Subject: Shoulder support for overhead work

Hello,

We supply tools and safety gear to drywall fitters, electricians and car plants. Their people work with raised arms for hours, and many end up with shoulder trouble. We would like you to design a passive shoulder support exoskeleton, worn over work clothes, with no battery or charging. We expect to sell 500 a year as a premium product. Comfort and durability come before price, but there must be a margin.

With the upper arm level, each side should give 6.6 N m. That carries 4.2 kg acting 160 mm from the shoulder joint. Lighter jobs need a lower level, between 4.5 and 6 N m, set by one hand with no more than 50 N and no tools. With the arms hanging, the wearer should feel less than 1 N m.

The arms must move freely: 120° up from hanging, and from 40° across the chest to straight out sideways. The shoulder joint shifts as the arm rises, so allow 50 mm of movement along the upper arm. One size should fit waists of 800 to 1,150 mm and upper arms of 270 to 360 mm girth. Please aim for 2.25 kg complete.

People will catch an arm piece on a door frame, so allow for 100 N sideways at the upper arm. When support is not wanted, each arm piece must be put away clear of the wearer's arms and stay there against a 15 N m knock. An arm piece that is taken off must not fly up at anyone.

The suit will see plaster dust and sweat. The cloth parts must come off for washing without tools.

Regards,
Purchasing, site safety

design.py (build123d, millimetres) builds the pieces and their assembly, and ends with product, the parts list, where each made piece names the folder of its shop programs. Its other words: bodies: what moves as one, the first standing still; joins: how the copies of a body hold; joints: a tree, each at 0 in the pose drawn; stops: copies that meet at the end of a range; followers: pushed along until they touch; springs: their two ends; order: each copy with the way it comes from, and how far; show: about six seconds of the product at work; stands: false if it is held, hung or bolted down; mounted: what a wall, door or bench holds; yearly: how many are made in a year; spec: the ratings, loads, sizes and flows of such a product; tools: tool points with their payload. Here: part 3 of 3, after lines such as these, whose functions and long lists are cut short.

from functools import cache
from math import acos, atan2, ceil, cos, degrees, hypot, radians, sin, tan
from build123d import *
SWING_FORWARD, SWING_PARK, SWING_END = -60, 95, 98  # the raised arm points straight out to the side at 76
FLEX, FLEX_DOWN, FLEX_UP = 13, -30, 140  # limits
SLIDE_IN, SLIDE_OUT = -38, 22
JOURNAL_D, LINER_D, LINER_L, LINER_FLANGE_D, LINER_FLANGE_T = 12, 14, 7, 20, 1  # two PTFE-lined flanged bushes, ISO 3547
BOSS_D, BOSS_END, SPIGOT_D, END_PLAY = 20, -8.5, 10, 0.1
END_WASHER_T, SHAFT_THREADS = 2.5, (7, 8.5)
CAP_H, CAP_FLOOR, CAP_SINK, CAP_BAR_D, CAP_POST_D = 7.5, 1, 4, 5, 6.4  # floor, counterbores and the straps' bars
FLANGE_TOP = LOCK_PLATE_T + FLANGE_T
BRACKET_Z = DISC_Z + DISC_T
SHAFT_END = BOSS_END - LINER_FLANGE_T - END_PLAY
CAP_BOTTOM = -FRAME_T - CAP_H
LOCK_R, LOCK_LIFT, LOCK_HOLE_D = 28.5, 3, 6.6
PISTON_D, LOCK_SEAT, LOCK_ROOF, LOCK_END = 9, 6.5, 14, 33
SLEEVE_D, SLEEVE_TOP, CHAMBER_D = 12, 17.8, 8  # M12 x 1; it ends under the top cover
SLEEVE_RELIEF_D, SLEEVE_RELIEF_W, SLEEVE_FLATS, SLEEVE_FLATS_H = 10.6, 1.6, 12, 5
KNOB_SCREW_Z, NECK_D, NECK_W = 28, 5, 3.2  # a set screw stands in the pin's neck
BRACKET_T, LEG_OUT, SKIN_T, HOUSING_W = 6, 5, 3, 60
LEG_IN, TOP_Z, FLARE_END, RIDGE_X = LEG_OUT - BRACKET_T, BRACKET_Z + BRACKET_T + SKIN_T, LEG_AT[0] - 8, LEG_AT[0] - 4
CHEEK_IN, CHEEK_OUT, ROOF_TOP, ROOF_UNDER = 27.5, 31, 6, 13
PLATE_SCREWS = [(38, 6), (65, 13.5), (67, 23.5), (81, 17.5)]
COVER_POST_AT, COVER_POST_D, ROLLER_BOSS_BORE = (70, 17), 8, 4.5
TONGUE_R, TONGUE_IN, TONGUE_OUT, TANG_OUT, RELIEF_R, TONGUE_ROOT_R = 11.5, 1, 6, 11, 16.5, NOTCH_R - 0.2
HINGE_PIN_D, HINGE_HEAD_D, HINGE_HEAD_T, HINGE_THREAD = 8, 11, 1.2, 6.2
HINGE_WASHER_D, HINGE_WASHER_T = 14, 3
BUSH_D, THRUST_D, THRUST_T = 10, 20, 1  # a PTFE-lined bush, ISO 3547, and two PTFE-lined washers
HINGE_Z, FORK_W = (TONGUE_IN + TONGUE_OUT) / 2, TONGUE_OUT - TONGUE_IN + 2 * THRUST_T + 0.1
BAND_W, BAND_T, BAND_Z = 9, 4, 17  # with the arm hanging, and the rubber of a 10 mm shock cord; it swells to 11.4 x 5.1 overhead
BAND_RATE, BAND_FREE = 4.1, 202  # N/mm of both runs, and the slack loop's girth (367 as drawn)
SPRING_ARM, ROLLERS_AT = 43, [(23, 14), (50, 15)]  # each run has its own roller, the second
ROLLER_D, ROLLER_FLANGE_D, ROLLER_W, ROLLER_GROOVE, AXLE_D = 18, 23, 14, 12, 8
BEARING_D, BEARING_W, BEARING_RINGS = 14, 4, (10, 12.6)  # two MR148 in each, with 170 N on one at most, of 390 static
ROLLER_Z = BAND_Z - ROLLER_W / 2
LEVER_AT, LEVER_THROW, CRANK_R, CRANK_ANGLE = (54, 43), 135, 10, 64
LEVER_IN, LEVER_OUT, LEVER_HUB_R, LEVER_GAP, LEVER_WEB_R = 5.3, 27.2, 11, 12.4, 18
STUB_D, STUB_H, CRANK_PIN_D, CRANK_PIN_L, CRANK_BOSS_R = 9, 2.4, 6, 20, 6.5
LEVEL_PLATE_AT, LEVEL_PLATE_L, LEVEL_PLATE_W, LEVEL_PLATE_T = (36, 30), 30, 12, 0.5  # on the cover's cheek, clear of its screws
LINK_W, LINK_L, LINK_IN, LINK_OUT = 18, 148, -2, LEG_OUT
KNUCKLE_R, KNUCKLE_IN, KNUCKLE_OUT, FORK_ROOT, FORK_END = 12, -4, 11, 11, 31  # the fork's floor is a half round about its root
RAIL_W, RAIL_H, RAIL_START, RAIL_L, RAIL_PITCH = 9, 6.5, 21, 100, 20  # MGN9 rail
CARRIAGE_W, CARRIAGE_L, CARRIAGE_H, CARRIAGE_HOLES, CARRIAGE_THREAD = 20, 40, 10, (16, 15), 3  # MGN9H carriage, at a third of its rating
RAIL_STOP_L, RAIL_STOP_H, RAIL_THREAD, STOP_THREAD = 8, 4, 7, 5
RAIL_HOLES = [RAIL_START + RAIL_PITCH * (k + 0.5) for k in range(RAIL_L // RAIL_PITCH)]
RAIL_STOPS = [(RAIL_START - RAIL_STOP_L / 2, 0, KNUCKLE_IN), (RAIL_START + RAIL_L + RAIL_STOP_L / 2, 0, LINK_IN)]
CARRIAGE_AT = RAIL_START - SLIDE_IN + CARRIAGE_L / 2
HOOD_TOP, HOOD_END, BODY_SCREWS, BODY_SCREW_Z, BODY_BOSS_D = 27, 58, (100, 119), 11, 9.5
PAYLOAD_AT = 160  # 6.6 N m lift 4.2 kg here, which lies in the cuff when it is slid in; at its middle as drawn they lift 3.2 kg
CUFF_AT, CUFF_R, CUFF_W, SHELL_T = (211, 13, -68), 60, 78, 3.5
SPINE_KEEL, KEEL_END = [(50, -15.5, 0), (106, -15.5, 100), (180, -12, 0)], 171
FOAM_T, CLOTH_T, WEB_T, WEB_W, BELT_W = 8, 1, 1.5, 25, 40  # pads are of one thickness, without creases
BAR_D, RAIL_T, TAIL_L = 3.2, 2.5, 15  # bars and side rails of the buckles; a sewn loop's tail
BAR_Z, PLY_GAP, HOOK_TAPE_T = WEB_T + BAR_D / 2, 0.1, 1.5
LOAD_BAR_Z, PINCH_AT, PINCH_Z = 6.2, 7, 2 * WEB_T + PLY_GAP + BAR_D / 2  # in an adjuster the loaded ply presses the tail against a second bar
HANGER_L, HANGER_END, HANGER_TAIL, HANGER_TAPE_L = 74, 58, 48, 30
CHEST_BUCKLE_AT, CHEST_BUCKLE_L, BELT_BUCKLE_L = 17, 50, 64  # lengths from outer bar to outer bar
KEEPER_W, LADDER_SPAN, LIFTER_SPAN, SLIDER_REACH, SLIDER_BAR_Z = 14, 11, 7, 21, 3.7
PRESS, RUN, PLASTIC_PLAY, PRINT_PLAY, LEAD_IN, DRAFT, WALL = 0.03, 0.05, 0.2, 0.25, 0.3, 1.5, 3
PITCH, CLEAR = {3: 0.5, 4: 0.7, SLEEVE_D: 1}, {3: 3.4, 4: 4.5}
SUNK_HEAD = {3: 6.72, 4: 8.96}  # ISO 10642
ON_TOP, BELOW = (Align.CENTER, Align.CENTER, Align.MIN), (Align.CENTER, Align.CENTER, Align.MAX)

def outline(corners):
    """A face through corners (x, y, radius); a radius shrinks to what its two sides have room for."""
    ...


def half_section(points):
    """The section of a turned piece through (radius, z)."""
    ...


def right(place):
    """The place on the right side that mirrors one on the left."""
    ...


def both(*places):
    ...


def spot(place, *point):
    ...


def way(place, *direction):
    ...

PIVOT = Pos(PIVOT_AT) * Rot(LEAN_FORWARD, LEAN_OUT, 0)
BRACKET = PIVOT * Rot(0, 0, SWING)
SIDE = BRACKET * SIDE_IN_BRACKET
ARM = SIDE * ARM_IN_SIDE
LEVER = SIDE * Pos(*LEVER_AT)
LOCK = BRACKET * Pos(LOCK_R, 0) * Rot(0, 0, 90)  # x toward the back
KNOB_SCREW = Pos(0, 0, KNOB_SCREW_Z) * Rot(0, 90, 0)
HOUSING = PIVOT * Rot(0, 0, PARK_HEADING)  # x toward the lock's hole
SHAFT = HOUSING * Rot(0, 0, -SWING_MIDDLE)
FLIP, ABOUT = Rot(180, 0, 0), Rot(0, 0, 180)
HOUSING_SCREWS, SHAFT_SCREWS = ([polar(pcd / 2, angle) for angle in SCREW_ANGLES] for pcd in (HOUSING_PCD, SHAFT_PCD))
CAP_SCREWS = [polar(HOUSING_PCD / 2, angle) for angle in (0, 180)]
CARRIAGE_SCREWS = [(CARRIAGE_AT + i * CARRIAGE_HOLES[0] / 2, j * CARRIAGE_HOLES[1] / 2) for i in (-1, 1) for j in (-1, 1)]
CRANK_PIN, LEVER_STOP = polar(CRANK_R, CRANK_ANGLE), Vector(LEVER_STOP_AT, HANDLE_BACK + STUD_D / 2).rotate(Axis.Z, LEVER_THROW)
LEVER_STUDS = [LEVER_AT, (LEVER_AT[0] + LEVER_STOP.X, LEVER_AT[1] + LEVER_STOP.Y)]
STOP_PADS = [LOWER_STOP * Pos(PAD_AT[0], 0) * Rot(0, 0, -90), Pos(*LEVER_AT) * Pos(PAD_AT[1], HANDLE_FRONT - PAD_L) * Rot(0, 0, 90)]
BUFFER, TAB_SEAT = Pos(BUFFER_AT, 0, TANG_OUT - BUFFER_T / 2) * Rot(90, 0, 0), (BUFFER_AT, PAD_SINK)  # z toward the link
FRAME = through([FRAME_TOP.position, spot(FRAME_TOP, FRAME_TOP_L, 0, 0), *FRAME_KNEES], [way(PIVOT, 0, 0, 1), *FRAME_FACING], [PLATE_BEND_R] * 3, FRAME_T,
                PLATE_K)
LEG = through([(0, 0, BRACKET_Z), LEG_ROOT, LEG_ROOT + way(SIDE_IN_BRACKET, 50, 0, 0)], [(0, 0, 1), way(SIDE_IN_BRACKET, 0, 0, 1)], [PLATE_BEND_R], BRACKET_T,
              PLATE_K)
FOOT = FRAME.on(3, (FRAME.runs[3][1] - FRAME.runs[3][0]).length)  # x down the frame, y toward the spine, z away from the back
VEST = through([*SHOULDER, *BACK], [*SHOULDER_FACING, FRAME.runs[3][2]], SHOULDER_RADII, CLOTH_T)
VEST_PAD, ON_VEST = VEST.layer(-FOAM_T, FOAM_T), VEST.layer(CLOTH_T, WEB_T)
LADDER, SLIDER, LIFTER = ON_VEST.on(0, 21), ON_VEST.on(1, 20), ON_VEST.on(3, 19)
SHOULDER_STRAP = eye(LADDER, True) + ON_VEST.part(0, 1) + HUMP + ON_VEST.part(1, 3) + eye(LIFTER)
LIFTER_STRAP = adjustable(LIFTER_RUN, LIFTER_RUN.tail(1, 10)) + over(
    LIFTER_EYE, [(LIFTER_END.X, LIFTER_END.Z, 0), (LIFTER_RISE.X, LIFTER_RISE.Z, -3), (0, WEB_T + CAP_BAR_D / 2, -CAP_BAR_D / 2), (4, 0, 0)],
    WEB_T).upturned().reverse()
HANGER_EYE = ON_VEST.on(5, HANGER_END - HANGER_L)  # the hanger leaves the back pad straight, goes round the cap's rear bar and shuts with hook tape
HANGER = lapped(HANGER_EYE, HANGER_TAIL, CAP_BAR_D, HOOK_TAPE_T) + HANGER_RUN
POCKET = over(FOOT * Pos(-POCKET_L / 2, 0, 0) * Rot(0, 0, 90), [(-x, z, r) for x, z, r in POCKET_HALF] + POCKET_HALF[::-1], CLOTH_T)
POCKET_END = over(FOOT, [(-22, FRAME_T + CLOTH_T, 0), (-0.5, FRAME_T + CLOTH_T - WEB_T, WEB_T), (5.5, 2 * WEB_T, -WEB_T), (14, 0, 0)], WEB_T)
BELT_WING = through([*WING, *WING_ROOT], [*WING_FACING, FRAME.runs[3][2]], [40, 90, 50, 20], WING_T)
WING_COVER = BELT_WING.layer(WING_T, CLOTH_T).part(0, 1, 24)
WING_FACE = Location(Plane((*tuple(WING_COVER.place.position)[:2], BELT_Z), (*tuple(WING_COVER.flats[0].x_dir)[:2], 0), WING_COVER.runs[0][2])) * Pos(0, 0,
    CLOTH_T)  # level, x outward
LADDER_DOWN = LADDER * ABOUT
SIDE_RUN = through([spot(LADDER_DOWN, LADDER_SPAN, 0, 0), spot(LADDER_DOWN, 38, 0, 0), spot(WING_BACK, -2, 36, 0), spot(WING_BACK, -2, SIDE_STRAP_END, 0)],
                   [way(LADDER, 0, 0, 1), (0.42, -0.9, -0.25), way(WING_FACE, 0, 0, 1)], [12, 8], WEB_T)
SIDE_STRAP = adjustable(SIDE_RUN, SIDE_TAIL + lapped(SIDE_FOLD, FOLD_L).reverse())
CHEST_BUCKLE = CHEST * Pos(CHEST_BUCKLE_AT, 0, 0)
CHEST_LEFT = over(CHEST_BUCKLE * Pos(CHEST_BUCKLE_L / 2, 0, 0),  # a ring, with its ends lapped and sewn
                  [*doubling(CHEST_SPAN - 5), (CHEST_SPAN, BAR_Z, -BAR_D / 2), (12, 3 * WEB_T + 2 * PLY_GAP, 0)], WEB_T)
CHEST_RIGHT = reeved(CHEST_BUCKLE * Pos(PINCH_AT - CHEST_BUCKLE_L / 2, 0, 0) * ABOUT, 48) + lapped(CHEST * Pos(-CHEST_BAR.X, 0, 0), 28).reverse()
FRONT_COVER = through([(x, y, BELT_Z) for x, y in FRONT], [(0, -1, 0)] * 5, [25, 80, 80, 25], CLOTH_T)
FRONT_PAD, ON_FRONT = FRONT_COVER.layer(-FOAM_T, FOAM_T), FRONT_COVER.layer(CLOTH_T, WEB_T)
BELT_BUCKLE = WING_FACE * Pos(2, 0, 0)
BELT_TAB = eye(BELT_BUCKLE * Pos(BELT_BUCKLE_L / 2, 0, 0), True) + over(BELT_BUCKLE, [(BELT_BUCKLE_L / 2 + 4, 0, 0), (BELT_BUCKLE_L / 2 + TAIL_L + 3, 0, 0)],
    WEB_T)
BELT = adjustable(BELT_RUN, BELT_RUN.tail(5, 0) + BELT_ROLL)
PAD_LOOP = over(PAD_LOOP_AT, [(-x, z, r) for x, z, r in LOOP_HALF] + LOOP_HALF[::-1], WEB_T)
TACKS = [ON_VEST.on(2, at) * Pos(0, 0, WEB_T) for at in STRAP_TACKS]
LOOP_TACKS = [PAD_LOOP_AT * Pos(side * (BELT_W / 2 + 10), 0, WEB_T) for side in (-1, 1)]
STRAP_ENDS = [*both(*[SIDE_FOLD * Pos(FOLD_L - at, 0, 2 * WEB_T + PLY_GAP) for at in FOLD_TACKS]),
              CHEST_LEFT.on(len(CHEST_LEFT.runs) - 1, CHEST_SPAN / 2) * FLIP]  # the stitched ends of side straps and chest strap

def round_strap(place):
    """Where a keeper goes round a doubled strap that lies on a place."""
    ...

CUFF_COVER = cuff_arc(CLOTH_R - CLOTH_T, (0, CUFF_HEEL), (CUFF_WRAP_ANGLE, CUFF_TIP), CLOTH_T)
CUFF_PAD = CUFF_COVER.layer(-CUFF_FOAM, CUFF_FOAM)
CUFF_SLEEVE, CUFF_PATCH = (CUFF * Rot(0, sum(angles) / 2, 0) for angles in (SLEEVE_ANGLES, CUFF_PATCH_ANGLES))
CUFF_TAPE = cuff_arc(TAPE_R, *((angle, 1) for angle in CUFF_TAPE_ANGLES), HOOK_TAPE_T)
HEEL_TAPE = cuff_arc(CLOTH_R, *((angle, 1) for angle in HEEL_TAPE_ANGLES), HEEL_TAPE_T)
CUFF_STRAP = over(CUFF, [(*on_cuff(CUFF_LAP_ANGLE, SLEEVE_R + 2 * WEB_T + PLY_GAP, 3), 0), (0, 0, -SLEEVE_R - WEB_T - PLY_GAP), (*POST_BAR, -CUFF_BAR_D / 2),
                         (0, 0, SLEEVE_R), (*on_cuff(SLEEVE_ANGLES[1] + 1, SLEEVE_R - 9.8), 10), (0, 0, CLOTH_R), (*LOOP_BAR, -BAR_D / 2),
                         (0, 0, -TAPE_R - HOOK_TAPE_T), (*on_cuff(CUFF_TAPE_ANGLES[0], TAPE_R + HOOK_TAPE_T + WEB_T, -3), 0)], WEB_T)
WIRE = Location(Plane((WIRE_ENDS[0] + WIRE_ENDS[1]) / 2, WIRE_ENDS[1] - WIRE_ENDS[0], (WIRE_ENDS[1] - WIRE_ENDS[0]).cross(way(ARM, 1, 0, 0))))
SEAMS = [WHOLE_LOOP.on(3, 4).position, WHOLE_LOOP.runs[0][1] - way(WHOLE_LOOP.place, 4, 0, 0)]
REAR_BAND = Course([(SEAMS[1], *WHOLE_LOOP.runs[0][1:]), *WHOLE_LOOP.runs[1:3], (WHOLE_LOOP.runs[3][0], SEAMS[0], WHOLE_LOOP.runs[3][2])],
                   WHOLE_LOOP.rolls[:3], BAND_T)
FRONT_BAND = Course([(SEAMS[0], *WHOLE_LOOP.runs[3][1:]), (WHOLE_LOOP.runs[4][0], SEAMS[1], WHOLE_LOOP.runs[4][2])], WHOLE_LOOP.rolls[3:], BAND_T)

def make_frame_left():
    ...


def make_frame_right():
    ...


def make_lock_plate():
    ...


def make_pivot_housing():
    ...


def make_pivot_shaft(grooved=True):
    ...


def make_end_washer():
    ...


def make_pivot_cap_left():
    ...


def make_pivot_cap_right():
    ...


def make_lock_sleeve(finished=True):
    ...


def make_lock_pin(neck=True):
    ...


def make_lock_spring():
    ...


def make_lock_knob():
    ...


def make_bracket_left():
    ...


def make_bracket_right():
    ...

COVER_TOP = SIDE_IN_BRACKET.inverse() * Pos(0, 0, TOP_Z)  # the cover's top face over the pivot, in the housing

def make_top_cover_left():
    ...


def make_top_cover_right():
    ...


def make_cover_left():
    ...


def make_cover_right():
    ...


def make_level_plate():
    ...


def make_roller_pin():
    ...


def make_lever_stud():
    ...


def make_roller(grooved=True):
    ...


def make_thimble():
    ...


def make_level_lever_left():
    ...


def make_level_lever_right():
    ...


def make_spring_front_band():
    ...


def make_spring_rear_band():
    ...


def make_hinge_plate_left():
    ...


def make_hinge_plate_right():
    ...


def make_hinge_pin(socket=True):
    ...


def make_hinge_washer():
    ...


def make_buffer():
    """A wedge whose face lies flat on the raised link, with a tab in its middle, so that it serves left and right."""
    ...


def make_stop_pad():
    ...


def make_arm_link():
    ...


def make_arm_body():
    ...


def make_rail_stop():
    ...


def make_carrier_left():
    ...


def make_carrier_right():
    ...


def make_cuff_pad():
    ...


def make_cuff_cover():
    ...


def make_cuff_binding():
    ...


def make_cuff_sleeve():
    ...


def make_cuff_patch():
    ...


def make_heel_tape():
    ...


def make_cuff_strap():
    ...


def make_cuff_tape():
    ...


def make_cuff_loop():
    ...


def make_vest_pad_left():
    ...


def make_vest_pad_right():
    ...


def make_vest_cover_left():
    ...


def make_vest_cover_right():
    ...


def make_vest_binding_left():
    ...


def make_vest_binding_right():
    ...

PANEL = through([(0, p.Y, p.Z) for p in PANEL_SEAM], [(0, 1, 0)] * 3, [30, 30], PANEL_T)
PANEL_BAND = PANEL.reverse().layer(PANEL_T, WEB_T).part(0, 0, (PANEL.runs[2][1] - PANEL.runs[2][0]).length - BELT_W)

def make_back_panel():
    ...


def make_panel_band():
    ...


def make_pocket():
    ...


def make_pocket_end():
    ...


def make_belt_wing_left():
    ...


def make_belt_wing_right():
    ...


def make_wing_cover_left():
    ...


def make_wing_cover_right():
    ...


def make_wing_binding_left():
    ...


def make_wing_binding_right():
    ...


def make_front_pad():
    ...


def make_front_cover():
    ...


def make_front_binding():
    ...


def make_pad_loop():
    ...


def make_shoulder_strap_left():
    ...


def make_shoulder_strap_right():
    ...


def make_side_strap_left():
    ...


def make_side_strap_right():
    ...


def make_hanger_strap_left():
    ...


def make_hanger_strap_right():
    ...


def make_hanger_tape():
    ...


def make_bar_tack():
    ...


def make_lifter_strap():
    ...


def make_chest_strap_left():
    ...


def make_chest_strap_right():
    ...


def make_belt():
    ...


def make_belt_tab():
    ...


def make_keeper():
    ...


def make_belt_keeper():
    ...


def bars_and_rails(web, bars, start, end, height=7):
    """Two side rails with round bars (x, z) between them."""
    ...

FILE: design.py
def adjuster(x, toward=1):
    """A load bar, and the pinch bar beside it."""
    return [(x, LOAD_BAR_Z), (x + toward * PINCH_AT, PINCH_Z)]


def make_ladder_lock():
    half, root = WEB_W / 2 + 0.5 + RAIL_T, LADDER_SPAN + PINCH_AT
    with BuildPart() as lock:
        add(bars_and_rails(WEB_W, [(0, BAR_Z), (LADDER_SPAN / 2, 7), *adjuster(LADDER_SPAN)], -3.5, 23, 9))
        extrude(Pos(0, 0, PINCH_Z + 1) * outline([(root, -half + 0.5, 0), (29, -half + 2, 14), (37, 0, 10), (29, half - 2, 14), (root, half - 0.5, 0)]), 2.4)
    return lock.part


def make_lifter_buckle():
    with BuildPart() as buckle:
        add(bars_and_rails(WEB_W, [(0, BAR_Z), *adjuster(LIFTER_SPAN)], -3, LIFTER_SPAN + PINCH_AT + 3, 8.2))
    return buckle.part


def make_sternum_slider():
    with BuildPart() as slider:
        add(bars_and_rails(WEB_W, [(-9.5, BAR_Z), (0, 2.5), (9.5, BAR_Z)], -14.5, 14.5, 6), rotation=(0, 0, 90))
        add(bars_and_rails(WEB_W, [(SLIDER_REACH, SLIDER_BAR_Z)], 13.5, SLIDER_REACH + 3, 5.8))
    return slider.part


def buckle_sizes(web, length):
    """Half the width, the height, and where the socket's mouth and floor lie."""
    return web / 2 + 0.5 + RAIL_T + 0.5, 6 + web / 8, -length / 2 + PINCH_AT + 7, length / 2 - 5


def buckle_socket(web, length):
    half, height, mouth, floor = buckle_sizes(web, length)
    with BuildPart() as socket:
        with BuildSketch():
            with Locations(((mouth + floor) / 2, 0)):
                RectangleRounded(floor - mouth, 2 * half, 2.5)
        extrude(amount=height)
        fillet(socket.faces().sort_by(Axis.Z)[-1].edges(), 1.5)
        with Locations((mouth, 0, height / 2)):
            Box(floor - mouth - 2, 2 * half - 4, height - 3.6, align=(Align.MIN, Align.CENTER, Align.CENTER), mode=Mode.SUBTRACT)
        with Locations([(length * 0.1, side * (half + web * 0.08)) for side in (-1, 1)]):
            Hole(web * 0.3)
        add(bars_and_rails(web, [(length / 2, BAR_Z)], floor - 1.9, length / 2 + 4, 7.5))
    return socket.part


def buckle_plug(web, length):
    half, height, mouth, floor = buckle_sizes(web, length)
    barb, tip = length * 0.1 - web * 0.25, length * 0.1 + web * 0.2
    with BuildPart() as plug:
        add(bars_and_rails(web, adjuster(PINCH_AT - length / 2, -1), -length / 2 - 3, mouth - 0.2, 8.6))
        with Locations((mouth - 0.2, 0, 0)):
            Box(3, 2 * half, height, align=(Align.MAX, Align.CENTER, Align.MIN))
        with BuildSketch(Plane.XY.offset(2)):
            add(outline([(mouth - 1, -2, 0), (floor - 4, -2, 1.5), (floor - 4, 2, 1.5), (mouth - 1, 2, 0)]))
            for side in (-1, 1):
                add(outline([(mouth - 1, side * (half - 5), 0), (tip, side * (half - 7), 1), (tip, side * (half - 4), 2), (barb, side * (half - 0.3), 0.3),
                             (barb, side * (half - 2.3), 0), (mouth - 1, side * (half - 2.3), 0)]))
        extrude(amount=height - 4)
    return plug.part


def make_chest_buckle_socket():
    return buckle_socket(WEB_W, CHEST_BUCKLE_L)


def make_chest_buckle_plug():
    return buckle_plug(WEB_W, CHEST_BUCKLE_L)


def make_belt_buckle_socket():
    return buckle_socket(BELT_W, BELT_BUCKLE_L)


def make_belt_buckle_plug():
    return buckle_plug(BELT_W, BELT_BUCKLE_L)


# ---- Standard parts
def make_rail():
    with BuildPart() as rail:
        Box(RAIL_L, RAIL_W, RAIL_H, align=(Align.MIN, Align.CENTER, Align.MAX))
        with Locations([(RAIL_L / 2, side * RAIL_W / 2, -4.4) for side in (-1, 1)]):
            Cylinder(0.9, RAIL_L, rotation=(0, 90, 0), mode=Mode.SUBTRACT)
        with Locations([Pos(x - RAIL_START, 0, -RAIL_H) * FLIP for x in RAIL_HOLES]):
            CounterBoreHole(3.5 / 2, 3, 3.5)
    return rail.part


def make_carriage():
    with BuildPart() as carriage:
        with Locations((0, 0, -2)):
            Box(CARRIAGE_L, CARRIAGE_W, CARRIAGE_H - 2, align=BELOW)
        Box(CARRIAGE_L, RAIL_W + 0.06, RAIL_H + 0.2, align=BELOW, mode=Mode.SUBTRACT)
        with Locations([(0, side * (RAIL_W / 2 + 0.02), -4.4) for side in (-1, 1)]):
            Cylinder(0.88, CARRIAGE_L, rotation=(0, 90, 0))
        with Locations([Pos(x - CARRIAGE_AT, y, -CARRIAGE_H) * FLIP for x, y in CARRIAGE_SCREWS]):
            Hole(3 / 2, CARRIAGE_THREAD)  # M3
    return carriage.part


def make_pivot_bush():
    r, bore, end = LINER_D / 2 + PRESS / 2, JOURNAL_D / 2, LINER_FLANGE_T - LINER_L
    with BuildPart() as bush:
        revolve(half_section([(bore, end), (r - 0.2, end), (r, end + 0.5), (r, 0), (LINER_FLANGE_D / 2, 0), (LINER_FLANGE_D / 2, LINER_FLANGE_T),
                              (bore + 0.6, LINER_FLANGE_T), (bore, LINER_FLANGE_T - 0.6)]))
    return bush.part


def make_hinge_bush():
    with BuildPart() as bush:
        Cylinder((BUSH_D + PRESS) / 2, TONGUE_OUT - TONGUE_IN, align=ON_TOP)
        chamfer(bush.edges().filter_by(GeomType.CIRCLE), LEAD_IN)
        Hole((HINGE_PIN_D + PRESS) / 2)
    return bush.part


def make_thrust_washer():
    with BuildPart() as washer:
        Cylinder(THRUST_D / 2, THRUST_T, align=ON_TOP)
        Hole(HINGE_PIN_D / 2 + 0.1)
    return washer.part


def make_roller_bearing():
    inner, outer = (d / 2 for d in BEARING_RINGS)
    half = [(AXLE_D / 2, 0), (inner, 0), (inner, 0.2), (outer, 0.2), (outer, 0), (BEARING_D / 2 - 0.15, 0), (BEARING_D / 2, 0.15)]  # the seals lie back
    with BuildPart() as bearing:
        revolve(half_section([*half, *((r, BEARING_W - z) for r, z in half[::-1])]))
    return bearing.part


def dowel(d, length):
    with BuildPart() as pin:
        Cylinder(d / 2, length, align=ON_TOP)
        chamfer(pin.edges().filter_by(GeomType.CIRCLE), d / 10)
    return pin.part


def screw(head, d, length):
    """A socket screw: "sunk" (ISO 10642), "button" (ISO 7380), "cap" (ISO 4762) or "set" (ISO 4026)."""
    crown, key = {"sunk": ([(d / 2, (d - SUNK_HEAD[d]) / 2), (SUNK_HEAD[d] / 2, 0)], 2 + (d - 3) / 2),
                  "button": ([(d / 2, 0), (0.95 * d, 0), (0.95 * d, 0.1 * d), (0.78 * d, 0.35 * d), (0.45 * d, 0.55 * d)], 2),
                  "cap": ([(d / 2, 0), (2.75, 0), (2.75, 2.7), (2.5, 3)], 2.5),
                  "set": ([(d / 2, 0)], 1.5)}[head]
    top = crown[-1][1]
    with BuildPart() as bolt:
        revolve(half_section([(0, -length), (0.39 * d, -length), (d / 2, 0.11 * d - length), *crown, (0, top)]))
        with BuildSketch(Plane.XY.offset(top)):
            RegularPolygon(key / 2, 6, major_radius=False)
        extrude(amount=-0.36 * d, mode=Mode.SUBTRACT)
    return bolt.part


if __name__ == "__main__":
    sunk_m3x6, sunk_m3x8, sunk_m3x10, sunk_m3x12, sunk_m3x25 = (screw("sunk", 3, length) for length in (6, 8, 10, 12, 25))
    sunk_m4x8, sunk_m4x10, sunk_m4x12 = (screw("sunk", 4, length) for length in (8, 10, 12))
    cap_m3x8, button_m3x8, set_m3x4 = screw("cap", 3, 8), screw("button", 3, 8), screw("set", 3, 4)

    def copies(piece, places):
        return [place * piece for place in places]

    axles = [*(SIDE * Pos(*at) for at in ROLLERS_AT), ARM * Pos(SPRING_ARM, 0)]
    axle_seats = [axle * Pos(0, 0, z) * FLIP for axle, z in zip(axles, (LEG_IN, LEG_IN, LINK_IN + 0.2))]
    shaft_end = SHAFT * Pos(0, 0, SHAFT_END - END_WASHER_T) * FLIP
    rail_stops = [ARM * Pos(at) * Pos(0, 0, -RAIL_STOP_H) for at in RAIL_STOPS]
    pin_end = ARM * Pos(0, 0, KNUCKLE_IN - RUN - HINGE_WASHER_T) * FLIP
    assembly = Compound(children=[
        VEST_PAD.place * make_vest_pad_left(),  # Vest pad left-1
        right(VEST_PAD.place) * make_vest_pad_right(),  # Vest pad right-1
        VEST.place * make_vest_cover_left(),  # Vest cover left-1
        right(VEST.place) * make_vest_cover_right(),  # Vest cover right-1
        VEST_PAD.place * make_vest_binding_left(),  # Vest binding left-1
        right(VEST_PAD.place) * make_vest_binding_right(),  # Vest binding right-1
        PANEL.place * make_back_panel(),  # Back panel-1
        PANEL_BAND.place * make_panel_band(),  # Panel band-1
        *copies(make_pocket(), both(POCKET.place)),  # Pocket
        *copies(make_pocket_end(), both(POCKET_END.place)),  # Pocket end
        BELT_WING.place * make_belt_wing_left(),  # Belt wing left-1
        right(BELT_WING.place) * make_belt_wing_right(),  # Belt wing right-1
        WING_COVER.place * make_wing_cover_left(),  # Wing cover left-1
        right(WING_COVER.place) * make_wing_cover_right(),  # Wing cover right-1
        BELT_WING.place * make_wing_binding_left(),  # Wing binding left-1
        right(BELT_WING.place) * make_wing_binding_right(),  # Wing binding right-1
        FRONT_PAD.place * make_front_pad(),  # Front pad-1
        FRONT_COVER.place * make_front_cover(),  # Front cover-1
        FRONT_PAD.place * make_front_binding(),  # Front binding-1
        *copies(make_pad_loop(), both(PAD_LOOP.place)),  # Pad loop
        BELT.place * make_belt(),  # Belt-1
        BELT_TAB.place * make_belt_tab(),  # Belt tab-1
        BELT_BUCKLE * make_belt_buckle_socket(),  # Belt buckle socket-1
        BELT_BUCKLE * make_belt_buckle_plug(),  # Belt buckle plug-1
        round_strap(right(WING_FACE) * Pos(-11, 0, 0)) * make_belt_keeper(),  # Belt keeper-1
        SHOULDER_STRAP.place * make_shoulder_strap_left(),  # Shoulder strap left-1
        right(SHOULDER_STRAP.place) * make_shoulder_strap_right(),  # Shoulder strap right-1
        SIDE_STRAP.place * make_side_strap_left(),  # Side strap left-1
        right(SIDE_STRAP.place) * make_side_strap_right(),  # Side strap right-1
        HANGER.place * make_hanger_strap_left(),  # Hanger strap left-1
        right(HANGER.place) * make_hanger_strap_right(),  # Hanger strap right-1
        *copies(make_hanger_tape(), both(HANGER_EYE * Pos(HANGER_TAIL, 0, WEB_T))),  # Hanger tape
        *copies(make_bar_tack(), both(*TACKS)),  # Bar tack
        *copies(make_bar_tack(), both(*LOOP_TACKS)),  # Loop tack
        *copies(make_bar_tack(), STRAP_ENDS),  # Strap tack
        *copies(make_lifter_strap(), both(LIFTER_STRAP.place)),  # Lifter strap
        CHEST_LEFT.place * make_chest_strap_left(),  # Chest strap left-1
        CHEST_RIGHT.place * make_chest_strap_right(),  # Chest strap right-1
        CHEST_BUCKLE * make_chest_buckle_socket(),  # Chest buckle socket-1
        CHEST_BUCKLE * make_chest_buckle_plug(),  # Chest buckle plug-1
        *copies(make_keeper(), [*both(round_strap(SIDE_RUN.on(1, 34))), round_strap(CHEST_BUCKLE * Pos(-CHEST_BUCKLE_L / 2 - 12, 0, 0))]),  # Keeper
        *copies(make_ladder_lock(), both(LADDER_DOWN)),  # Ladder lock
        *copies(make_sternum_slider(), both(SLIDER * Rot(0, 0, 90))),  # Sternum slider
        *copies(make_lifter_buckle(), both(LIFTER)),  # Lifter buckle

        FRAME.place * make_frame_left(),  # Frame left-1
        right(FRAME.place) * make_frame_right(),  # Frame right-1
        *copies(make_lock_plate(), both(HOUSING)),  # Lock plate
        *copies(make_pivot_housing(), both(HOUSING)),  # Pivot housing
        *copies(sunk_m3x12, both(*[HOUSING * Pos(p.X, p.Y, FLANGE_TOP) for p in HOUSING_SCREWS])),  # Housing screw
        *copies(make_pivot_bush(), both(HOUSING * Pos(0, 0, FLANGE_TOP), HOUSING * Pos(0, 0, BOSS_END) * FLIP)),  # Pivot bush
        HOUSING * make_pivot_cap_left(),  # Pivot cap left-1
        right(HOUSING) * make_pivot_cap_right(),  # Pivot cap right-1
        *copies(button_m3x8, both(*[HOUSING * Pos(p.X, p.Y, CAP_BOTTOM + CAP_SINK) * FLIP for p in CAP_SCREWS])),  # Cap screw
        *copies(make_pivot_shaft(), both(SHAFT)),  # Pivot shaft
        *copies(make_end_washer(), both(shaft_end)),  # End washer
        *copies(sunk_m3x8, both(shaft_end)),  # End screw
        BRACKET * LEG.place * make_bracket_left(),  # Bracket left-1
        right(BRACKET * LEG.place) * make_bracket_right(),  # Bracket right-1
        *copies(sunk_m4x10, both(*[SHAFT * Pos(p.X, p.Y, BRACKET_Z + BRACKET_T) for p in SHAFT_SCREWS])),  # Shaft screw
        SIDE * COVER_TOP * make_top_cover_left(),  # Top cover left-1
        right(SIDE * COVER_TOP) * make_top_cover_right(),  # Top cover right-1
        SIDE * make_cover_left(),  # Cover left-1
        right(SIDE) * make_cover_right(),  # Cover right-1
        *copies(make_level_plate(), both(SIDE * Pos(*LEVEL_PLATE_AT, CHEEK_OUT))),  # Level plate
        *copies(sunk_m3x10, both(BRACKET * Pos(0, 0, TOP_Z))),  # Cover screw
        *copies(sunk_m3x12, both(SIDE * Pos(*ROLLERS_AT[0], CHEEK_OUT))),  # Cheek screw
        *copies(sunk_m3x25, both(SIDE * Pos(*COVER_POST_AT, CHEEK_OUT))),  # Post screw
        *copies(make_lock_sleeve(), both(LOCK)),  # Lock sleeve
        *copies(make_lock_pin(), both(LOCK)),  # Lock pin
        *copies(make_lock_spring(), both(LOCK * Pos(0, 0, LOCK_SEAT))),  # Lock spring
        *copies(make_lock_knob(), both(LOCK)),  # Lock knob
        *copies(set_m3x4, both(LOCK * KNOB_SCREW * Pos(0, 0, NECK_D / 2 + 4))),  # Knob screw
        *copies(make_roller_pin(), both(*axles)),  # Roller pin
        *copies(sunk_m4x12, both(*axle_seats)),  # Roller screw
        *copies(make_roller(), both(*[axle * Pos(0, 0, ROLLER_Z) for axle in axles])),  # Roller
        *copies(make_roller_bearing(), both(*[axle * Pos(0, 0, ROLLER_Z + z) for axle in axles for z in (0, ROLLER_W - BEARING_W)])),  # Roller bearing
        LEVER * make_level_lever_left(),  # Level lever left-1
        right(LEVER) * make_level_lever_right(),  # Level lever right-1
        *copies(make_lever_stud(), both(*[SIDE * Pos(*p, LEG_OUT) for p in LEVER_STUDS])),  # Lever stud
        *copies(sunk_m4x10, both(*[SIDE * Pos(*p, LEG_IN) * FLIP for p in LEVER_STUDS])),  # Stud screw
        *copies(dowel(CRANK_PIN_D, CRANK_PIN_L), both(LEVER * Pos(CRANK_PIN.X, CRANK_PIN.Y, LEVER_OUT - CRANK_PIN_L))),  # Crank pin
        *copies(make_thimble(), both(LEVER * Pos(CRANK_PIN.X, CRANK_PIN.Y, BAND_Z - ROLLER_GROOVE / 2))),  # Thimble
        *copies(make_spring_rear_band(), both(REAR_BAND.place)),  # Spring rear band
        *copies(make_spring_front_band(), both(FRONT_BAND.place)),  # Spring front band
        SIDE * make_hinge_plate_left(),  # Hinge plate left-1
        right(SIDE) * make_hinge_plate_right(),  # Hinge plate right-1
        *copies(sunk_m4x12, both(*[SIDE * Pos(*p, LEG_IN) * FLIP for p in PLATE_SCREWS])),  # Plate screw
        *copies(make_hinge_bush(), both(ARM * Pos(0, 0, TONGUE_IN))),  # Hinge bush
        *copies(make_thrust_washer(), both(ARM * Pos(0, 0, TONGUE_OUT), ARM * Pos(0, 0, TONGUE_IN) * FLIP)),  # Thrust washer
        *copies(make_stop_pad(), both(*[SIDE * pad * Pos(0, 0, LEG_OUT) for pad in STOP_PADS])),  # Stop pad
        *copies(make_buffer(), both(SIDE * BUFFER)),  # Buffer
        *copies(make_arm_link(), both(ARM)),  # Arm link
        *copies(make_hinge_pin(), both(ARM)),  # Hinge pin
        *copies(make_hinge_washer(), both(pin_end)),  # Hinge washer
        *copies(sunk_m4x8, both(pin_end)),  # Hinge screw
        *copies(make_arm_body(), both(ARM)),  # Arm body
        *copies(sunk_m4x12, both(*[ARM * Pos(x, 0, BODY_SCREW_Z) for x in BODY_SCREWS])),  # Body screw
        *copies(sunk_m3x8, both(ARM * Pos(SPRING_ARM, 0, HOOD_TOP))),  # Hood screw
        *copies(make_rail(), both(ARM * Pos(RAIL_START, 0, LINK_IN))),  # Rail
        *copies(cap_m3x8, both(*[ARM * Pos(x, 0, LINK_IN - RAIL_H + 3.5) * FLIP for x in RAIL_HOLES])),  # Rail screw
        *copies(make_rail_stop(), both(*rail_stops)),  # Rail stop
        *copies(button_m3x8, both(*[place * FLIP for place in rail_stops])),  # Stop screw
        *copies(make_carriage(), both(ARM * Pos(CARRIAGE_AT, 0, LINK_IN))),  # Carriage
        ARM * make_carrier_left(),  # Carrier left-1
        right(ARM) * make_carrier_right(),  # Carrier right-1
        *copies(sunk_m3x6, both(*[ARM * Pos(*p, SPINE_KEEL[0][1]) * FLIP for p in CARRIAGE_SCREWS])),  # Carriage screw
        *copies(make_cuff_pad(), both(CUFF_PAD.place)),  # Cuff pad
        *copies(make_cuff_cover(), both(CUFF_COVER.place)),  # Cuff cover
        *copies(make_cuff_binding(), both(CUFF_PAD.place)),  # Cuff binding
        *copies(make_cuff_patch(), both(CUFF_PATCH)),  # Cuff patch
        *copies(make_cuff_sleeve(), both(CUFF_SLEEVE)),  # Cuff sleeve
        *copies(make_heel_tape(), both(HEEL_TAPE.place)),  # Heel tape
        *copies(make_cuff_strap(), both(CUFF_STRAP.place)),  # Cuff strap
        *copies(make_cuff_tape(), both(CUFF_TAPE.place)),  # Cuff tape
        *copies(make_cuff_loop(), both(WIRE)),  # Cuff loop
    ])


# ---- The product
SIDES = ("left", "right")


def made(name, material, finish, **more):
    return {name: {"folder": name.lower().replace(" ", "_"), "material": material, "finish": finish, **more}}


def pair(name, material, finish, **more):
    return {**made(f"{name} left", material, finish, **more), **made(f"{name} right", material, finish, **more)}


def sleeve_thread(male, x, start, end):
    return [{"male": male, "d": SLEEVE_D, "pitch": PITCH[SLEEVE_D], "from": [x, 0, start], "to": [x, 0, end]}]


def bought(what, *names, **more):
    return {name: {"bought": what, **more} for name in names}


def named(side, *pieces):
    """The copies on one side, of "Piece", of "Piece*" that has a left and a right, or of ("Piece", count on each side, which of them ...)."""
    names = []
    for piece in pieces:
        name, count, *which = piece if isinstance(piece, tuple) else (piece, 1)
        names += [f"{name[:-1]} {SIDES[side]}-1"] if name.endswith("*") else [f"{name}-{side * count + k}" for k in which or range(1, count + 1)]
    return names


def point(side, place, *local):
    p = spot(place, *local)
    return [round(v, 4) for v in (-p.X if side else p.X, p.Y, p.Z)]


def heading(side, place, *local):
    v = way(place, *local)
    return [round(c, 6) for c in (-v.X if side else v.X, v.Y, v.Z)]


def turning(side, place, *local):
    """A hinge's axis, so that the same angle means the same move on both sides."""
    return [-c if side else c for c in heading(side, place, *local)]


NAVY, WEBBING, MESH, BOUND = "#2c3752 fabric", "#2b2b2d fabric", "#1c1c1e fabric", "#38393a fabric"
NYLON, BRIGHT, ACETAL, COATED = "#333436 plastic", "aluminium", "#1d1d1f plastic", "#262628 paint"
STAINLESS, ALLOY, BENT_ALLOY, POM = "stainless steel 303", "aluminium 7075-T6", "aluminium 5052-H32", "acetal (POM)"
MOULDED = "PA6-GF30"
BUCKLE = {"material": POM, "finish": ACETAL}
TAPE = {"material": "fabric", "finish": BOUND}
BAND_NAME = f"textile loop with prestretched latex cores, {BAND_W} x {BAND_T} at 80% stretch, 140% at most, {BAND_FREE} round when slack, {BAND_RATE} N/mm"
GUIDE = {"bought": f"miniature linear guide MGN9H, rail {RAIL_L}", "material": "stainless steel 420", "finish": "stainless steel"}

pieces = {
    # Vest and cuffs
    **pair("Vest pad", "foam", MESH), **made("Front pad", "foam", MESH), **made("Cuff pad", "foam", MESH),
    **pair("Vest cover", "fabric", NAVY), **pair("Wing cover", "fabric", NAVY), **made("Front cover", "fabric", NAVY), **made("Cuff cover", "fabric", NAVY),
    **made("Back panel", "fabric", BOUND), **made("Panel band", "fabric", WEBBING),
    **pair("Belt wing", "fabric", WEBBING), **made("Pocket", "fabric", NAVY), **made("Pocket end", "fabric", WEBBING),
    **made("Belt", "fabric", BOUND), **made("Belt tab", "fabric", WEBBING), **made("Belt keeper", "fabric", WEBBING), **made("Pad loop", "fabric", WEBBING),
    **pair("Shoulder strap", "fabric", WEBBING), **pair("Side strap", "fabric", WEBBING), **pair("Hanger strap", "fabric", WEBBING),
    **pair("Chest strap", "fabric", WEBBING), **made("Lifter strap", "fabric", WEBBING), **made("Keeper", "fabric", MESH),
    **made("Cuff patch", "fabric", WEBBING), **made("Cuff sleeve", "fabric", NAVY), **made("Cuff strap", "fabric", BOUND),
    **made("Cuff loop", "stainless steel 304", "black paint"),
    # Frames, pivots and locks
    **pair("Frame", BENT_ALLOY, COATED), **made("Pivot housing", ALLOY, BRIGHT), **made("Pivot shaft", ALLOY, BRIGHT), **made("End washer", ALLOY, BRIGHT),
    **pair("Pivot cap", "PA12", ACETAL), **made("Lock plate", "stainless steel 304", "stainless steel"),
    **made("Lock sleeve", ALLOY, COATED, threads=sleeve_thread(True, 0, SLEEVE_TOP, BRACKET_Z + SLEEVE_RELIEF_W)),
    **made("Lock spring", "stainless steel 304", "stainless steel"),
    **made("Lock pin", STAINLESS, "stainless steel"), **made("Lock knob", ALLOY, COATED),
    # Shoulders and arms
    **pair("Bracket", BENT_ALLOY, COATED, threads=sleeve_thread(False, LOCK_R, 0, BRACKET_T)),
    **pair("Top cover", MOULDED, NYLON), **pair("Cover", MOULDED, NYLON), **pair("Level lever", "PA12", "#1f6fb5 plastic"), **made("Thimble", POM, ACETAL),
    **made("Roller pin", ALLOY, BRIGHT), **made("Roller", POM, ACETAL), **made("Lever stud", STAINLESS, "stainless steel"),
    **made("Hinge pin", STAINLESS, "stainless steel"), **made("Hinge washer", ALLOY, BRIGHT),
    **pair("Hinge plate", ALLOY, BRIGHT), **made("Stop pad", "rubber NBR", "black rubber"), **made("Buffer", "rubber NBR", "black rubber"),
    **made("Arm link", ALLOY, BRIGHT), **made("Arm body", MOULDED, NYLON), **made("Rail stop", POM, ACETAL), **pair("Carrier", MOULDED, NYLON),
    # Bought
    **{f"Vest binding {hand}": {"bought": f"polyester binding tape 25 mm, 1.45 m for the {hand} half", **TAPE, "grams": 9} for hand in SIDES},
    **{f"Wing binding {hand}": {"bought": f"polyester binding tape 22 mm, 0.6 m for the {hand} wing", **TAPE, "grams": 3} for hand in SIDES},
    **bought("polyester binding tape 25 mm, 0.5 m", "Front binding", **TAPE, grams=3),
    **bought("polyester binding tape 24 mm, 0.7 m", "Cuff binding", **TAPE, grams=4),
    **bought(BAND_NAME, "Spring front band", "Spring rear band", material="rubber", finish=WEBBING, grams=6.5),
    **bought("hook tape 20 x 50, for loop-faced elastic", "Cuff tape", **TAPE, grams=0.4),
    **bought("low hook and loop tape 16 x 50, the hook side self-adhesive", "Heel tape", **TAPE, grams=0.5),
    **bought("hook tape 25 x 30, for loop-faced webbing", "Hanger tape", **TAPE, grams=0.3),
    **bought("self-adhesive aluminium plate 30 x 12 x 0.5, engraved: set level with arm parked", "Level plate", material=BENT_ALLOY, finish=BRIGHT,
             grams=0.5),
    **bought("bonded polyester thread, grey, one bar tack", "Bar tack", material="fabric", finish="#6a7186 fabric", grams=0.02),
    **bought("bonded polyester thread, black, one bar tack", "Loop tack", "Strap tack", material="fabric", finish=MESH, grams=0.02),
    **bought("side-release buckle 40 mm", "Belt buckle socket", "Belt buckle plug", **BUCKLE, grams=11),
    **bought("side-release buckle 25 mm", "Chest buckle socket", "Chest buckle plug", **BUCKLE, grams=5),
    **bought("ladder lock 25 mm", "Ladder lock", **BUCKLE, grams=4), **bought("sternum strap slider 25 mm", "Sternum slider", **BUCKLE, grams=3),
    **bought("tension buckle 25 mm", "Lifter buckle", **BUCKLE, grams=2),
    "Rail": {**GUIDE, "grams": 38},
    "Carriage": {**GUIDE, "grams": 26,
                 "threads": [{"male": False, "d": 3, "pitch": PITCH[3], "from": [x - CARRIAGE_AT, y, -CARRIAGE_H],
                              "to": [x - CARRIAGE_AT, y, CARRIAGE_THREAD - CARRIAGE_H]} for x, y in CARRIAGE_SCREWS]},
    **bought("PTFE-lined flanged bush 12 x 14 x 7, ISO 3547", "Pivot bush", material="phosphor bronze", finish="bronze", grams=3.5),
    **bought("PTFE-lined bush 8 x 10 x 5, ISO 3547", "Hinge bush", material="phosphor bronze", finish="bronze", grams=1.1),
    **bought("PTFE-lined thrust washer 8 x 20 x 1", "Thrust washer", material="phosphor bronze", finish="bronze", grams=2),
    **bought("sealed ball bearing MR148-2RS, 8 x 14 x 4", "Roller bearing", material="bearing steel 100Cr6", finish="stainless steel", grams=2),
    **bought("ISO2338 6x20", "Crank pin"), **bought("ISO4026 M3x4", "Knob screw"),
    **bought("ISO7380 M3x8", "Stop screw", "Cap screw"), **bought("ISO4762 M3x8", "Rail screw"),
    **bought("ISO10642 M3x6", "Carriage screw"), **bought("ISO10642 M3x8", "End screw", "Hood screw"), **bought("ISO10642 M3x10", "Cover screw"),
    **bought("ISO10642 M3x12", "Housing screw", "Cheek screw"), **bought("ISO10642 M3x25", "Post screw"), **bought("ISO10642 M4x8", "Hinge screw"),
    **bought("ISO10642 M4x10", "Shaft screw", "Stud screw"), **bought("ISO10642 M4x12", "Body screw", "Plate screw", "Roller screw"),
}

# The suit is passive: it has no drive, supply, board or cable.
bodies, joints, stops, followers, joins, springs, order = {"vest": ["Back panel-1"]}, [], [], [], [], [], []
harness_steps = []
for s, hand in enumerate(SIDES):
    def of(*names):
        return named(s, *names)

    def put(names, place, *direction, travel=40):
        return {"put": names, "from": heading(s, place, *direction), "travel": travel}

    def fit(place, side, *names, travel=40):
        """Pieces that come along a place's z, from its + or - side."""
        return put([name for piece in names for name in ([f"@{hand} {piece[1:]}"] if piece[0] == "@" else of(piece))], place, 0, 0, side, travel=travel)

    def join(how, host, *guests):
        joins.extend([guest, *of(host), how] for guest in of(*guests))

    def laid_in(*names, how="threaded"):
        return {"put": of(*names), "in_place": how}

    housing, arm, cuff, lock, lever = (f"{hand} {name}" for name in ("housing", "arm", "cuff", "lock", "lever"))
    swing, flexion, telescope, lock_lift, level = (f"{hand} {name}" for name in ("swing", "flexion", "telescope", "lock", "level"))
    rollers, roller_pins, roller_screws = ((name, 3, 1, 2) for name in ("Roller", "Roller pin", "Roller screw"))
    sheave, sheave_pin, sheave_screw = ((name, 3, 3) for name in ("Roller", "Roller pin", "Roller screw"))
    roller_bearings, sheave_bearings = ("Roller bearing", 6, 1, 2, 3, 4), ("Roller bearing", 6, 5, 6)
    bodies[housing] = of("Bracket*", "Top cover*", "Cover*", "Pivot shaft", "End washer", "End screw", ("Shaft screw", 4), "Cover screw", "Cheek screw",
                         "Post screw", "Level plate", "Lock sleeve", "Lock spring", roller_pins, roller_screws, ("Lever stud", 2), ("Stud screw", 2), "Hinge plate*",
                         ("Plate screw", 4), "Hinge bush", ("Thrust washer", 2), ("Stop pad", 2), "Buffer", "Spring rear band", "Spring front band",
                         rollers, roller_bearings)
    bodies[arm] = of("Arm link", "Hinge pin", "Hinge washer", "Hinge screw", "Arm body", ("Body screw", 2), "Hood screw", sheave_pin, sheave_screw, sheave,
                     sheave_bearings, "Rail", ("Rail screw", 5), ("Rail stop", 2), ("Stop screw", 2))
    bodies[cuff] = of("Carrier*", "Carriage", ("Carriage screw", 4), "Cuff pad", "Cuff cover", "Cuff binding", "Cuff patch", "Cuff sleeve", "Heel tape",
                      "Cuff strap", "Cuff tape", "Cuff loop")
    bodies[lock] = of("Lock pin", "Lock knob", "Knob screw")
    bodies[lever] = of("Level lever*", "Crank pin", "Thimble")
    joints += [  # the wearer's arm in the cuff moves and holds the first three
        {"name": swing, "type": "hinge", "on": "vest", "moves": housing, "at": point(s, PIVOT, 0, 0, 0), "axis": turning(s, PIVOT, 0, 0, 1),
         "range": [SWING_FORWARD, SWING_END], "after": {flexion: 90}, "holds_by": "hand"},  # a hanging cuff meets the vest sooner
        {"name": flexion, "type": "hinge", "on": housing, "moves": arm, "at": point(s, ARM, 0, 0, HINGE_Z),
         "axis": turning(s, ARM, 0, 0, -1), "range": [FLEX_DOWN, FLEX_UP], "holds_by": "hand"},
        {"name": telescope, "type": "slide", "on": arm, "moves": cuff, "at": point(s, ARM, CARRIAGE_AT, 0, LINK_IN - RAIL_H / 2),
         "axis": heading(s, ARM, 1, 0, 0), "range": [SLIDE_IN, SLIDE_OUT], "holds_by": "hand"},
        {"name": lock_lift, "type": "slide", "on": housing, "moves": lock, "at": point(s, LOCK, 0, 0, BRACKET_Z), "axis": heading(s, LOCK, 0, 0, 1),
         "range": [0, LOCK_LIFT]},
        {"name": level, "type": "hinge", "on": housing, "moves": lever, "at": point(s, LEVER, 0, 0, BAND_Z), "axis": turning(s, LEVER, 0, 0, -1),
         "range": [0, LEVER_THROW], "after": {flexion: FLEX_UP}},
    ]
    stops += [{"joint": joint, "at": at, "between": of(*between)} for joint, at, between in (
        (swing, SWING_FORWARD, ("Pivot shaft", "Pivot housing")), (swing, SWING_END, ("Pivot shaft", "Pivot housing")),
        (flexion, FLEX_DOWN, ("Arm link", ("Stop pad", 2, 1))), (flexion, FLEX_UP, ("Arm link", "Buffer")),
        (telescope, SLIDE_IN, ("Carriage", ("Rail stop", 2, 1))), (telescope, SLIDE_OUT, ("Carriage", ("Rail stop", 2, 2))),
        (lock_lift, 0, ("Lock knob", "Top cover*")), (lock_lift, LOCK_LIFT, ("Lock pin", "Lock sleeve")),
        (level, 0, ("Level lever*", ("Lever stud", 2, 2))), (level, LEVER_THROW, ("Level lever*", ("Stop pad", 2, 2))))]
    followers.append({"joint": lock_lift, "between": of("Lock pin", "Lock plate"), "toward": -1})
    seam = SIDE.inverse() * Pos((SEAMS[0] + SEAMS[1]) / 2)
    springs += [
        {"copy": of("Lock spring")[0], "from": [lock, point(s, LOCK, 0, 0, LOCK_SEAT)], "to": [housing, point(s, LOCK, 0, 0, LOCK_ROOF)]},
        {"copy": of("Spring front band")[0], "from": [housing, point(s, SIDE, *seam.position)], "to": [arm, point(s, ARM, SPRING_ARM, 0, BAND_Z)]},
        {"copy": of("Spring rear band")[0], "from": [housing, point(s, SIDE, *seam.position)],
         "to": [lever, point(s, LEVER, CRANK_PIN.X, CRANK_PIN.Y, BAND_Z)]},
    ]
    join("press", "Pivot housing", ("Pivot bush", 2))
    join("press", "Hinge plate*", "Hinge bush", ("Stop pad", 2), "Buffer")
    for k in (1, 2, 3):
        join("press", ("Roller", 3, k), ("Roller bearing", 6, 2 * k - 1, 2 * k))
    join("sew", "Spring rear band", "Spring front band")  # the two are one loop, with a single lapped seam
    join("glue", "Vest pad*", "Vest cover*")  # foam is laminated to its cloth before it is bound
    join("glue", "Cuff pad", "Cuff cover")
    join("glue", "Cover*", "Level plate")
    join("sew", "Vest cover*", "Vest binding*", "Pocket", "Pocket end", "Belt wing*", "Shoulder strap*", "Hanger strap*", "Lifter strap")
    join("sew", "Pocket", "Pocket end")
    join("sew", "Belt wing*", "Wing cover*", "Wing binding*", "Side strap*")
    join("sew", "Shoulder strap*", ("Bar tack", 2))
    join("sew", "Pad loop", ("Loop tack", 2))
    join("sew", "Side strap*", "Keeper")  # a keeper is sewn to a ring, and grips its strap by its stretch
    join("sew", "Side strap*", ("Strap tack", 2))
    join("sew", "Cuff cover", "Cuff binding", "Cuff patch", "Heel tape")
    join("sew", "Cuff binding", "Cuff sleeve")
    join("glue", "Carrier*", "Heel tape")
    join("sew", "Carrier*", "Cuff strap")  # an eye round the shell's bar
    join("sew", "Cuff strap", "Cuff tape")
    join("snap", "Carrier*", "Cuff loop")
    join("sew", "Shoulder strap*", "Ladder lock", "Lifter buckle")  # webbing is sewn back round a bar
    join("sew", "Sternum slider", "Chest strap*")
    join("sew", "Hanger strap*", "Hanger tape")
    join("tie", "Shoulder strap*", "Sternum slider")
    join("tie", "Ladder lock", "Side strap*")
    join("tie", "Lifter buckle", "Lifter strap")
    join("tie", "Cuff loop", "Cuff strap")  # this and the hanger are laid back on their hook tape
    join("tie", "Pivot cap*", "Hanger strap*", "Lifter strap")  # with hanger opened and lifter unthreaded, the frame slides out and the vest can be washed
    joins += [["Back panel-1", *of("Vest binding*"), "sew"],  # two rows of stitches over the 12 mm lap go through panel, tape, foam and cover
              ["Front cover-1", *of("Pad loop"), "sew"]]

    order += [
        {"group": f"{hand} padded cuff", "steps": [
            {"put": of("Cuff pad")}, *(laid_in(name, how="wound") for name in ("Cuff cover", "Cuff binding", "Cuff patch"))]},
        {"group": f"{hand} link", "steps": [
            {"put": of("Arm link")}, fit(ARM, 1, sheave_pin), fit(ARM, -1, sheave_screw), fit(ARM, -1, "Rail"), fit(ARM, -1, ("Rail screw", 5)),
            put(of("Carriage"), ARM, 1, 0, 0, travel=110), fit(ARM, -1, ("Rail stop", 2)), fit(ARM, -1, ("Stop screw", 2)),
            fit(ARM, -1, "Carrier*"), fit(ARM, -1, ("Carriage screw", 4), travel=20), fit(ARM, -1, "Heel tape", travel=20),
            put([f"@{hand} padded cuff"], ARM, 1, 0, 0, travel=90),
            laid_in("Cuff sleeve", how="wound"),  # it is sewn to the pad beforehand, and drawn over the shell's tongue
            {"put": of("Cuff loop"), "path": [heading(s, ARM, 0, 0, 12), heading(s, ARM, 0, -40, 0)]}, laid_in("Cuff strap"), laid_in("Cuff tape", how="wound")]},
        {"group": f"{hand} hinge", "steps": [  # grease holds the washers on the tongue until the pin is in
            {"put": of("Hinge plate*")}, fit(SIDE, 1, "Hinge bush"), fit(SIDE, -1, ("Stop pad", 2), "Buffer"),
            fit(SIDE, 1, ("Thrust washer", 2, 1)), fit(SIDE, -1, ("Thrust washer", 2, 2))]},
        *({"group": f"{hand} roller {k}", "steps": [
            {"put": of(("Roller", 3, k))}, fit(SIDE, -1, ("Roller bearing", 6, 2 * k - 1)), fit(SIDE, 1, ("Roller bearing", 6, 2 * k))]} for k in (1, 2, 3)),
        {"group": f"{hand} shoulder", "steps": [
            {"put": of("Bracket*")}, fit(LOCK, -1, "Lock sleeve"), fit(SIDE, 1, roller_pins, ("Lever stud", 2)),
            fit(SIDE, -1, roller_screws, ("Stud screw", 2), travel=20), fit(BRACKET, -1, "Pivot shaft"), fit(BRACKET, 1, ("Shaft screw", 4)),
            fit(BRACKET, 1, "Top cover*"), fit(BRACKET, 1, "Cover screw"),
            fit(LOCK, -1, "Lock spring"), fit(LOCK, -1, "Lock pin"), fit(LOCK, 1, "Lock knob"), fit(LOCK * KNOB_SCREW, 1, "Knob screw", travel=10),
            fit(SIDE, 1, "@hinge"), fit(SIDE, -1, ("Plate screw", 4), travel=20), fit(SIDE, 1, "Level lever*"),
            put([f"@{hand} link"], ARM, 0.8, -0.6, 0), fit(ARM, 1, "Hinge pin"), fit(ARM, -1, "Hinge washer"), fit(ARM, -1, "Hinge screw"),
            *(fit(SIDE, 1, f"@roller {k}") for k in (1, 2, 3)), put(of("Thimble"), LEVER, *CRANK_PIN.normalized(), travel=20),
            laid_in("Spring rear band"), laid_in("Spring front band"),  # as one loop, with the arm up and the lever down, where it pulls 59 N
            fit(SIDE, 1, "Crank pin"), fit(ARM, 1, "Arm body"), fit(ARM, 1, ("Body screw", 2), "Hood screw")]},
        {"group": f"{hand} bearings", "steps": [
            {"put": of("Pivot housing")}, fit(PIVOT, 1, ("Pivot bush", 2, 1)), fit(PIVOT, -1, ("Pivot bush", 2, 2))]},
        {"group": f"{hand} side", "steps": [
            {"put": of("Frame*")}, fit(PIVOT, 1, "Lock plate"), fit(PIVOT, 1, "@bearings"), fit(PIVOT, 1, ("Housing screw", 4)), fit(PIVOT, 1, "@shoulder"),
            fit(PIVOT, -1, "End washer"), fit(PIVOT, -1, "End screw"), fit(PIVOT, -1, "Pivot cap*"), fit(PIVOT, -1, ("Cap screw", 2)),
            fit(SIDE, 1, "Cover*", travel=60), fit(SIDE, 1, "Cheek screw", "Post screw"), fit(SIDE, 1, "Level plate")]},
        {"group": f"{hand} half", "steps": [
            {"put": of("Vest pad*")}, laid_in("Vest cover*", how="wound"), laid_in("Vest binding*", how="wound"),
            fit(FOOT, 1, "Pocket"), fit(FOOT, 1, "Pocket end"),
            laid_in("Belt wing*", how="wound"), fit(WING_FACE, 1, "Wing cover*"), laid_in("Wing binding*", how="wound"),
            fit(LADDER, 1, "Ladder lock"), fit(SLIDER, 1, "Sternum slider"), fit(LIFTER, 1, "Lifter buckle"),
            laid_in("Shoulder strap*"), laid_in(("Bar tack", 2)), laid_in("Side strap*"), laid_in(("Strap tack", 2)), laid_in("Keeper", how="wound")]},
    ]
    # hanger and lifter are sewn to the vest beforehand; here they are only threaded
    harness_steps += [put([f"@{hand} side"], FOOT, -1, 0, 0, travel=220), laid_in("Lifter strap"), laid_in("Hanger strap*"), laid_in("Hanger tape")]

joins += [
    ["Front cover-1", "Front pad-1", "glue"], ["Front binding-1", "Front cover-1", "sew"],
    ["Belt-1", "Wing cover right-1", "sew"], ["Panel band-1", "Back panel-1", "sew"],
    ["Belt keeper-1", "Belt-1", "sew"], ["Keeper-3", "Chest strap right-1", "sew"],  # these too only grip their straps
    ["Belt-1", "Belt buckle plug-1", "tie"],  # it goes round the load bar, and the pinch bar holds its tail
    ["Belt tab-1", "Wing cover left-1", "sew"], ["Belt tab-1", "Belt buckle socket-1", "sew"],
    ["Chest strap left-1", "Chest buckle socket-1", "sew"], ["Chest strap right-1", "Chest buckle plug-1", "tie"],
    ["Strap tack-5", "Chest strap left-1", "sew"],
]
FORWARD, THREADED, WOUND = {"from": [0, -1, 0], "travel": 40}, {"in_place": "threaded"}, {"in_place": "wound"}
order += [
    {"group": "front pad", "steps": [
        {"put": ["Front pad-1"]}, {"put": ["Front cover-1"], **FORWARD}, {"put": ["Front binding-1"], **WOUND},
        {"put": ["Pad loop-1", "Pad loop-2"], **FORWARD}, {"put": named(0, ("Loop tack", 4)), **THREADED}]},
    {"put": ["Back panel-1"]}, {"put": ["Panel band-1"], "from": [0, 1, 0], "travel": 20},
    {"put": ["@left half"], "from": [1, 0, 0], "travel": 60}, {"put": ["@right half"], "from": [-1, 0, 0], "travel": 60},
    {"put": ["Belt buckle socket-1", "Belt buckle plug-1"], **FORWARD}, {"put": ["Belt tab-1"], **THREADED}, {"put": ["Belt-1"], **THREADED},
    {"put": ["@front pad"], "along": "Belt-1"}, {"put": ["Belt keeper-1"], **WOUND},
    {"put": ["Chest buckle socket-1", "Chest buckle plug-1"], **FORWARD}, {"put": ["Chest strap left-1", "Chest strap right-1"], **THREADED},
    {"put": ["Keeper-3"], **WOUND}, {"put": ["Strap tack-5"], **THREADED},
    *harness_steps,
]


def together(**values):
    return {f"{hand} {joint}": value for hand in SIDES for joint, value in values.items()}


product = {
    "name": "Passive shoulder support exoskeleton",
    "yearly": 500,
    "pieces": pieces, "bodies": bodies, "joins": joins, "joints": joints, "stops": stops, "followers": followers, "springs": springs, "order": order,
    "stands": False, "mounted": ["Vest pad left-1", "Vest pad right-1"],  # the wearer carries it
    "tools": [{"on": f"Carrier {hand}-1", "at": point(s, ARM, PAYLOAD_AT, *CUFF_AT[1:]), "payload_kg": 4.2} for s, hand in enumerate(SIDES)],
    "show": [
        {"move": together(flexion=90, swing=-14, telescope=-20), "seconds": 1.2},
        {"move": together(flexion=FLEX_UP, swing=-30, telescope=SLIDE_IN), "seconds": 0.8},
        {"move": together(level=LEVER_THROW), "seconds": 0.6},
        {"move": together(flexion=FLEX_DOWN, swing=0, telescope=SLIDE_OUT), "seconds": 1.6},
        {"move": together(flexion=90, swing=50, telescope=0), "seconds": 1.3},
        {"move": together(flexion=FLEX_UP, swing=SWING_PARK, telescope=SLIDE_IN), "seconds": 1.2},
    ],
    "spec": {"grams": 2250, "loads": [{"joint": "left flexion", "newton_metres": 6.6}, {"joint": "left level", "newtons": 50},
                                      {"joint": "left swing", "newton_metres": 15}]},
}
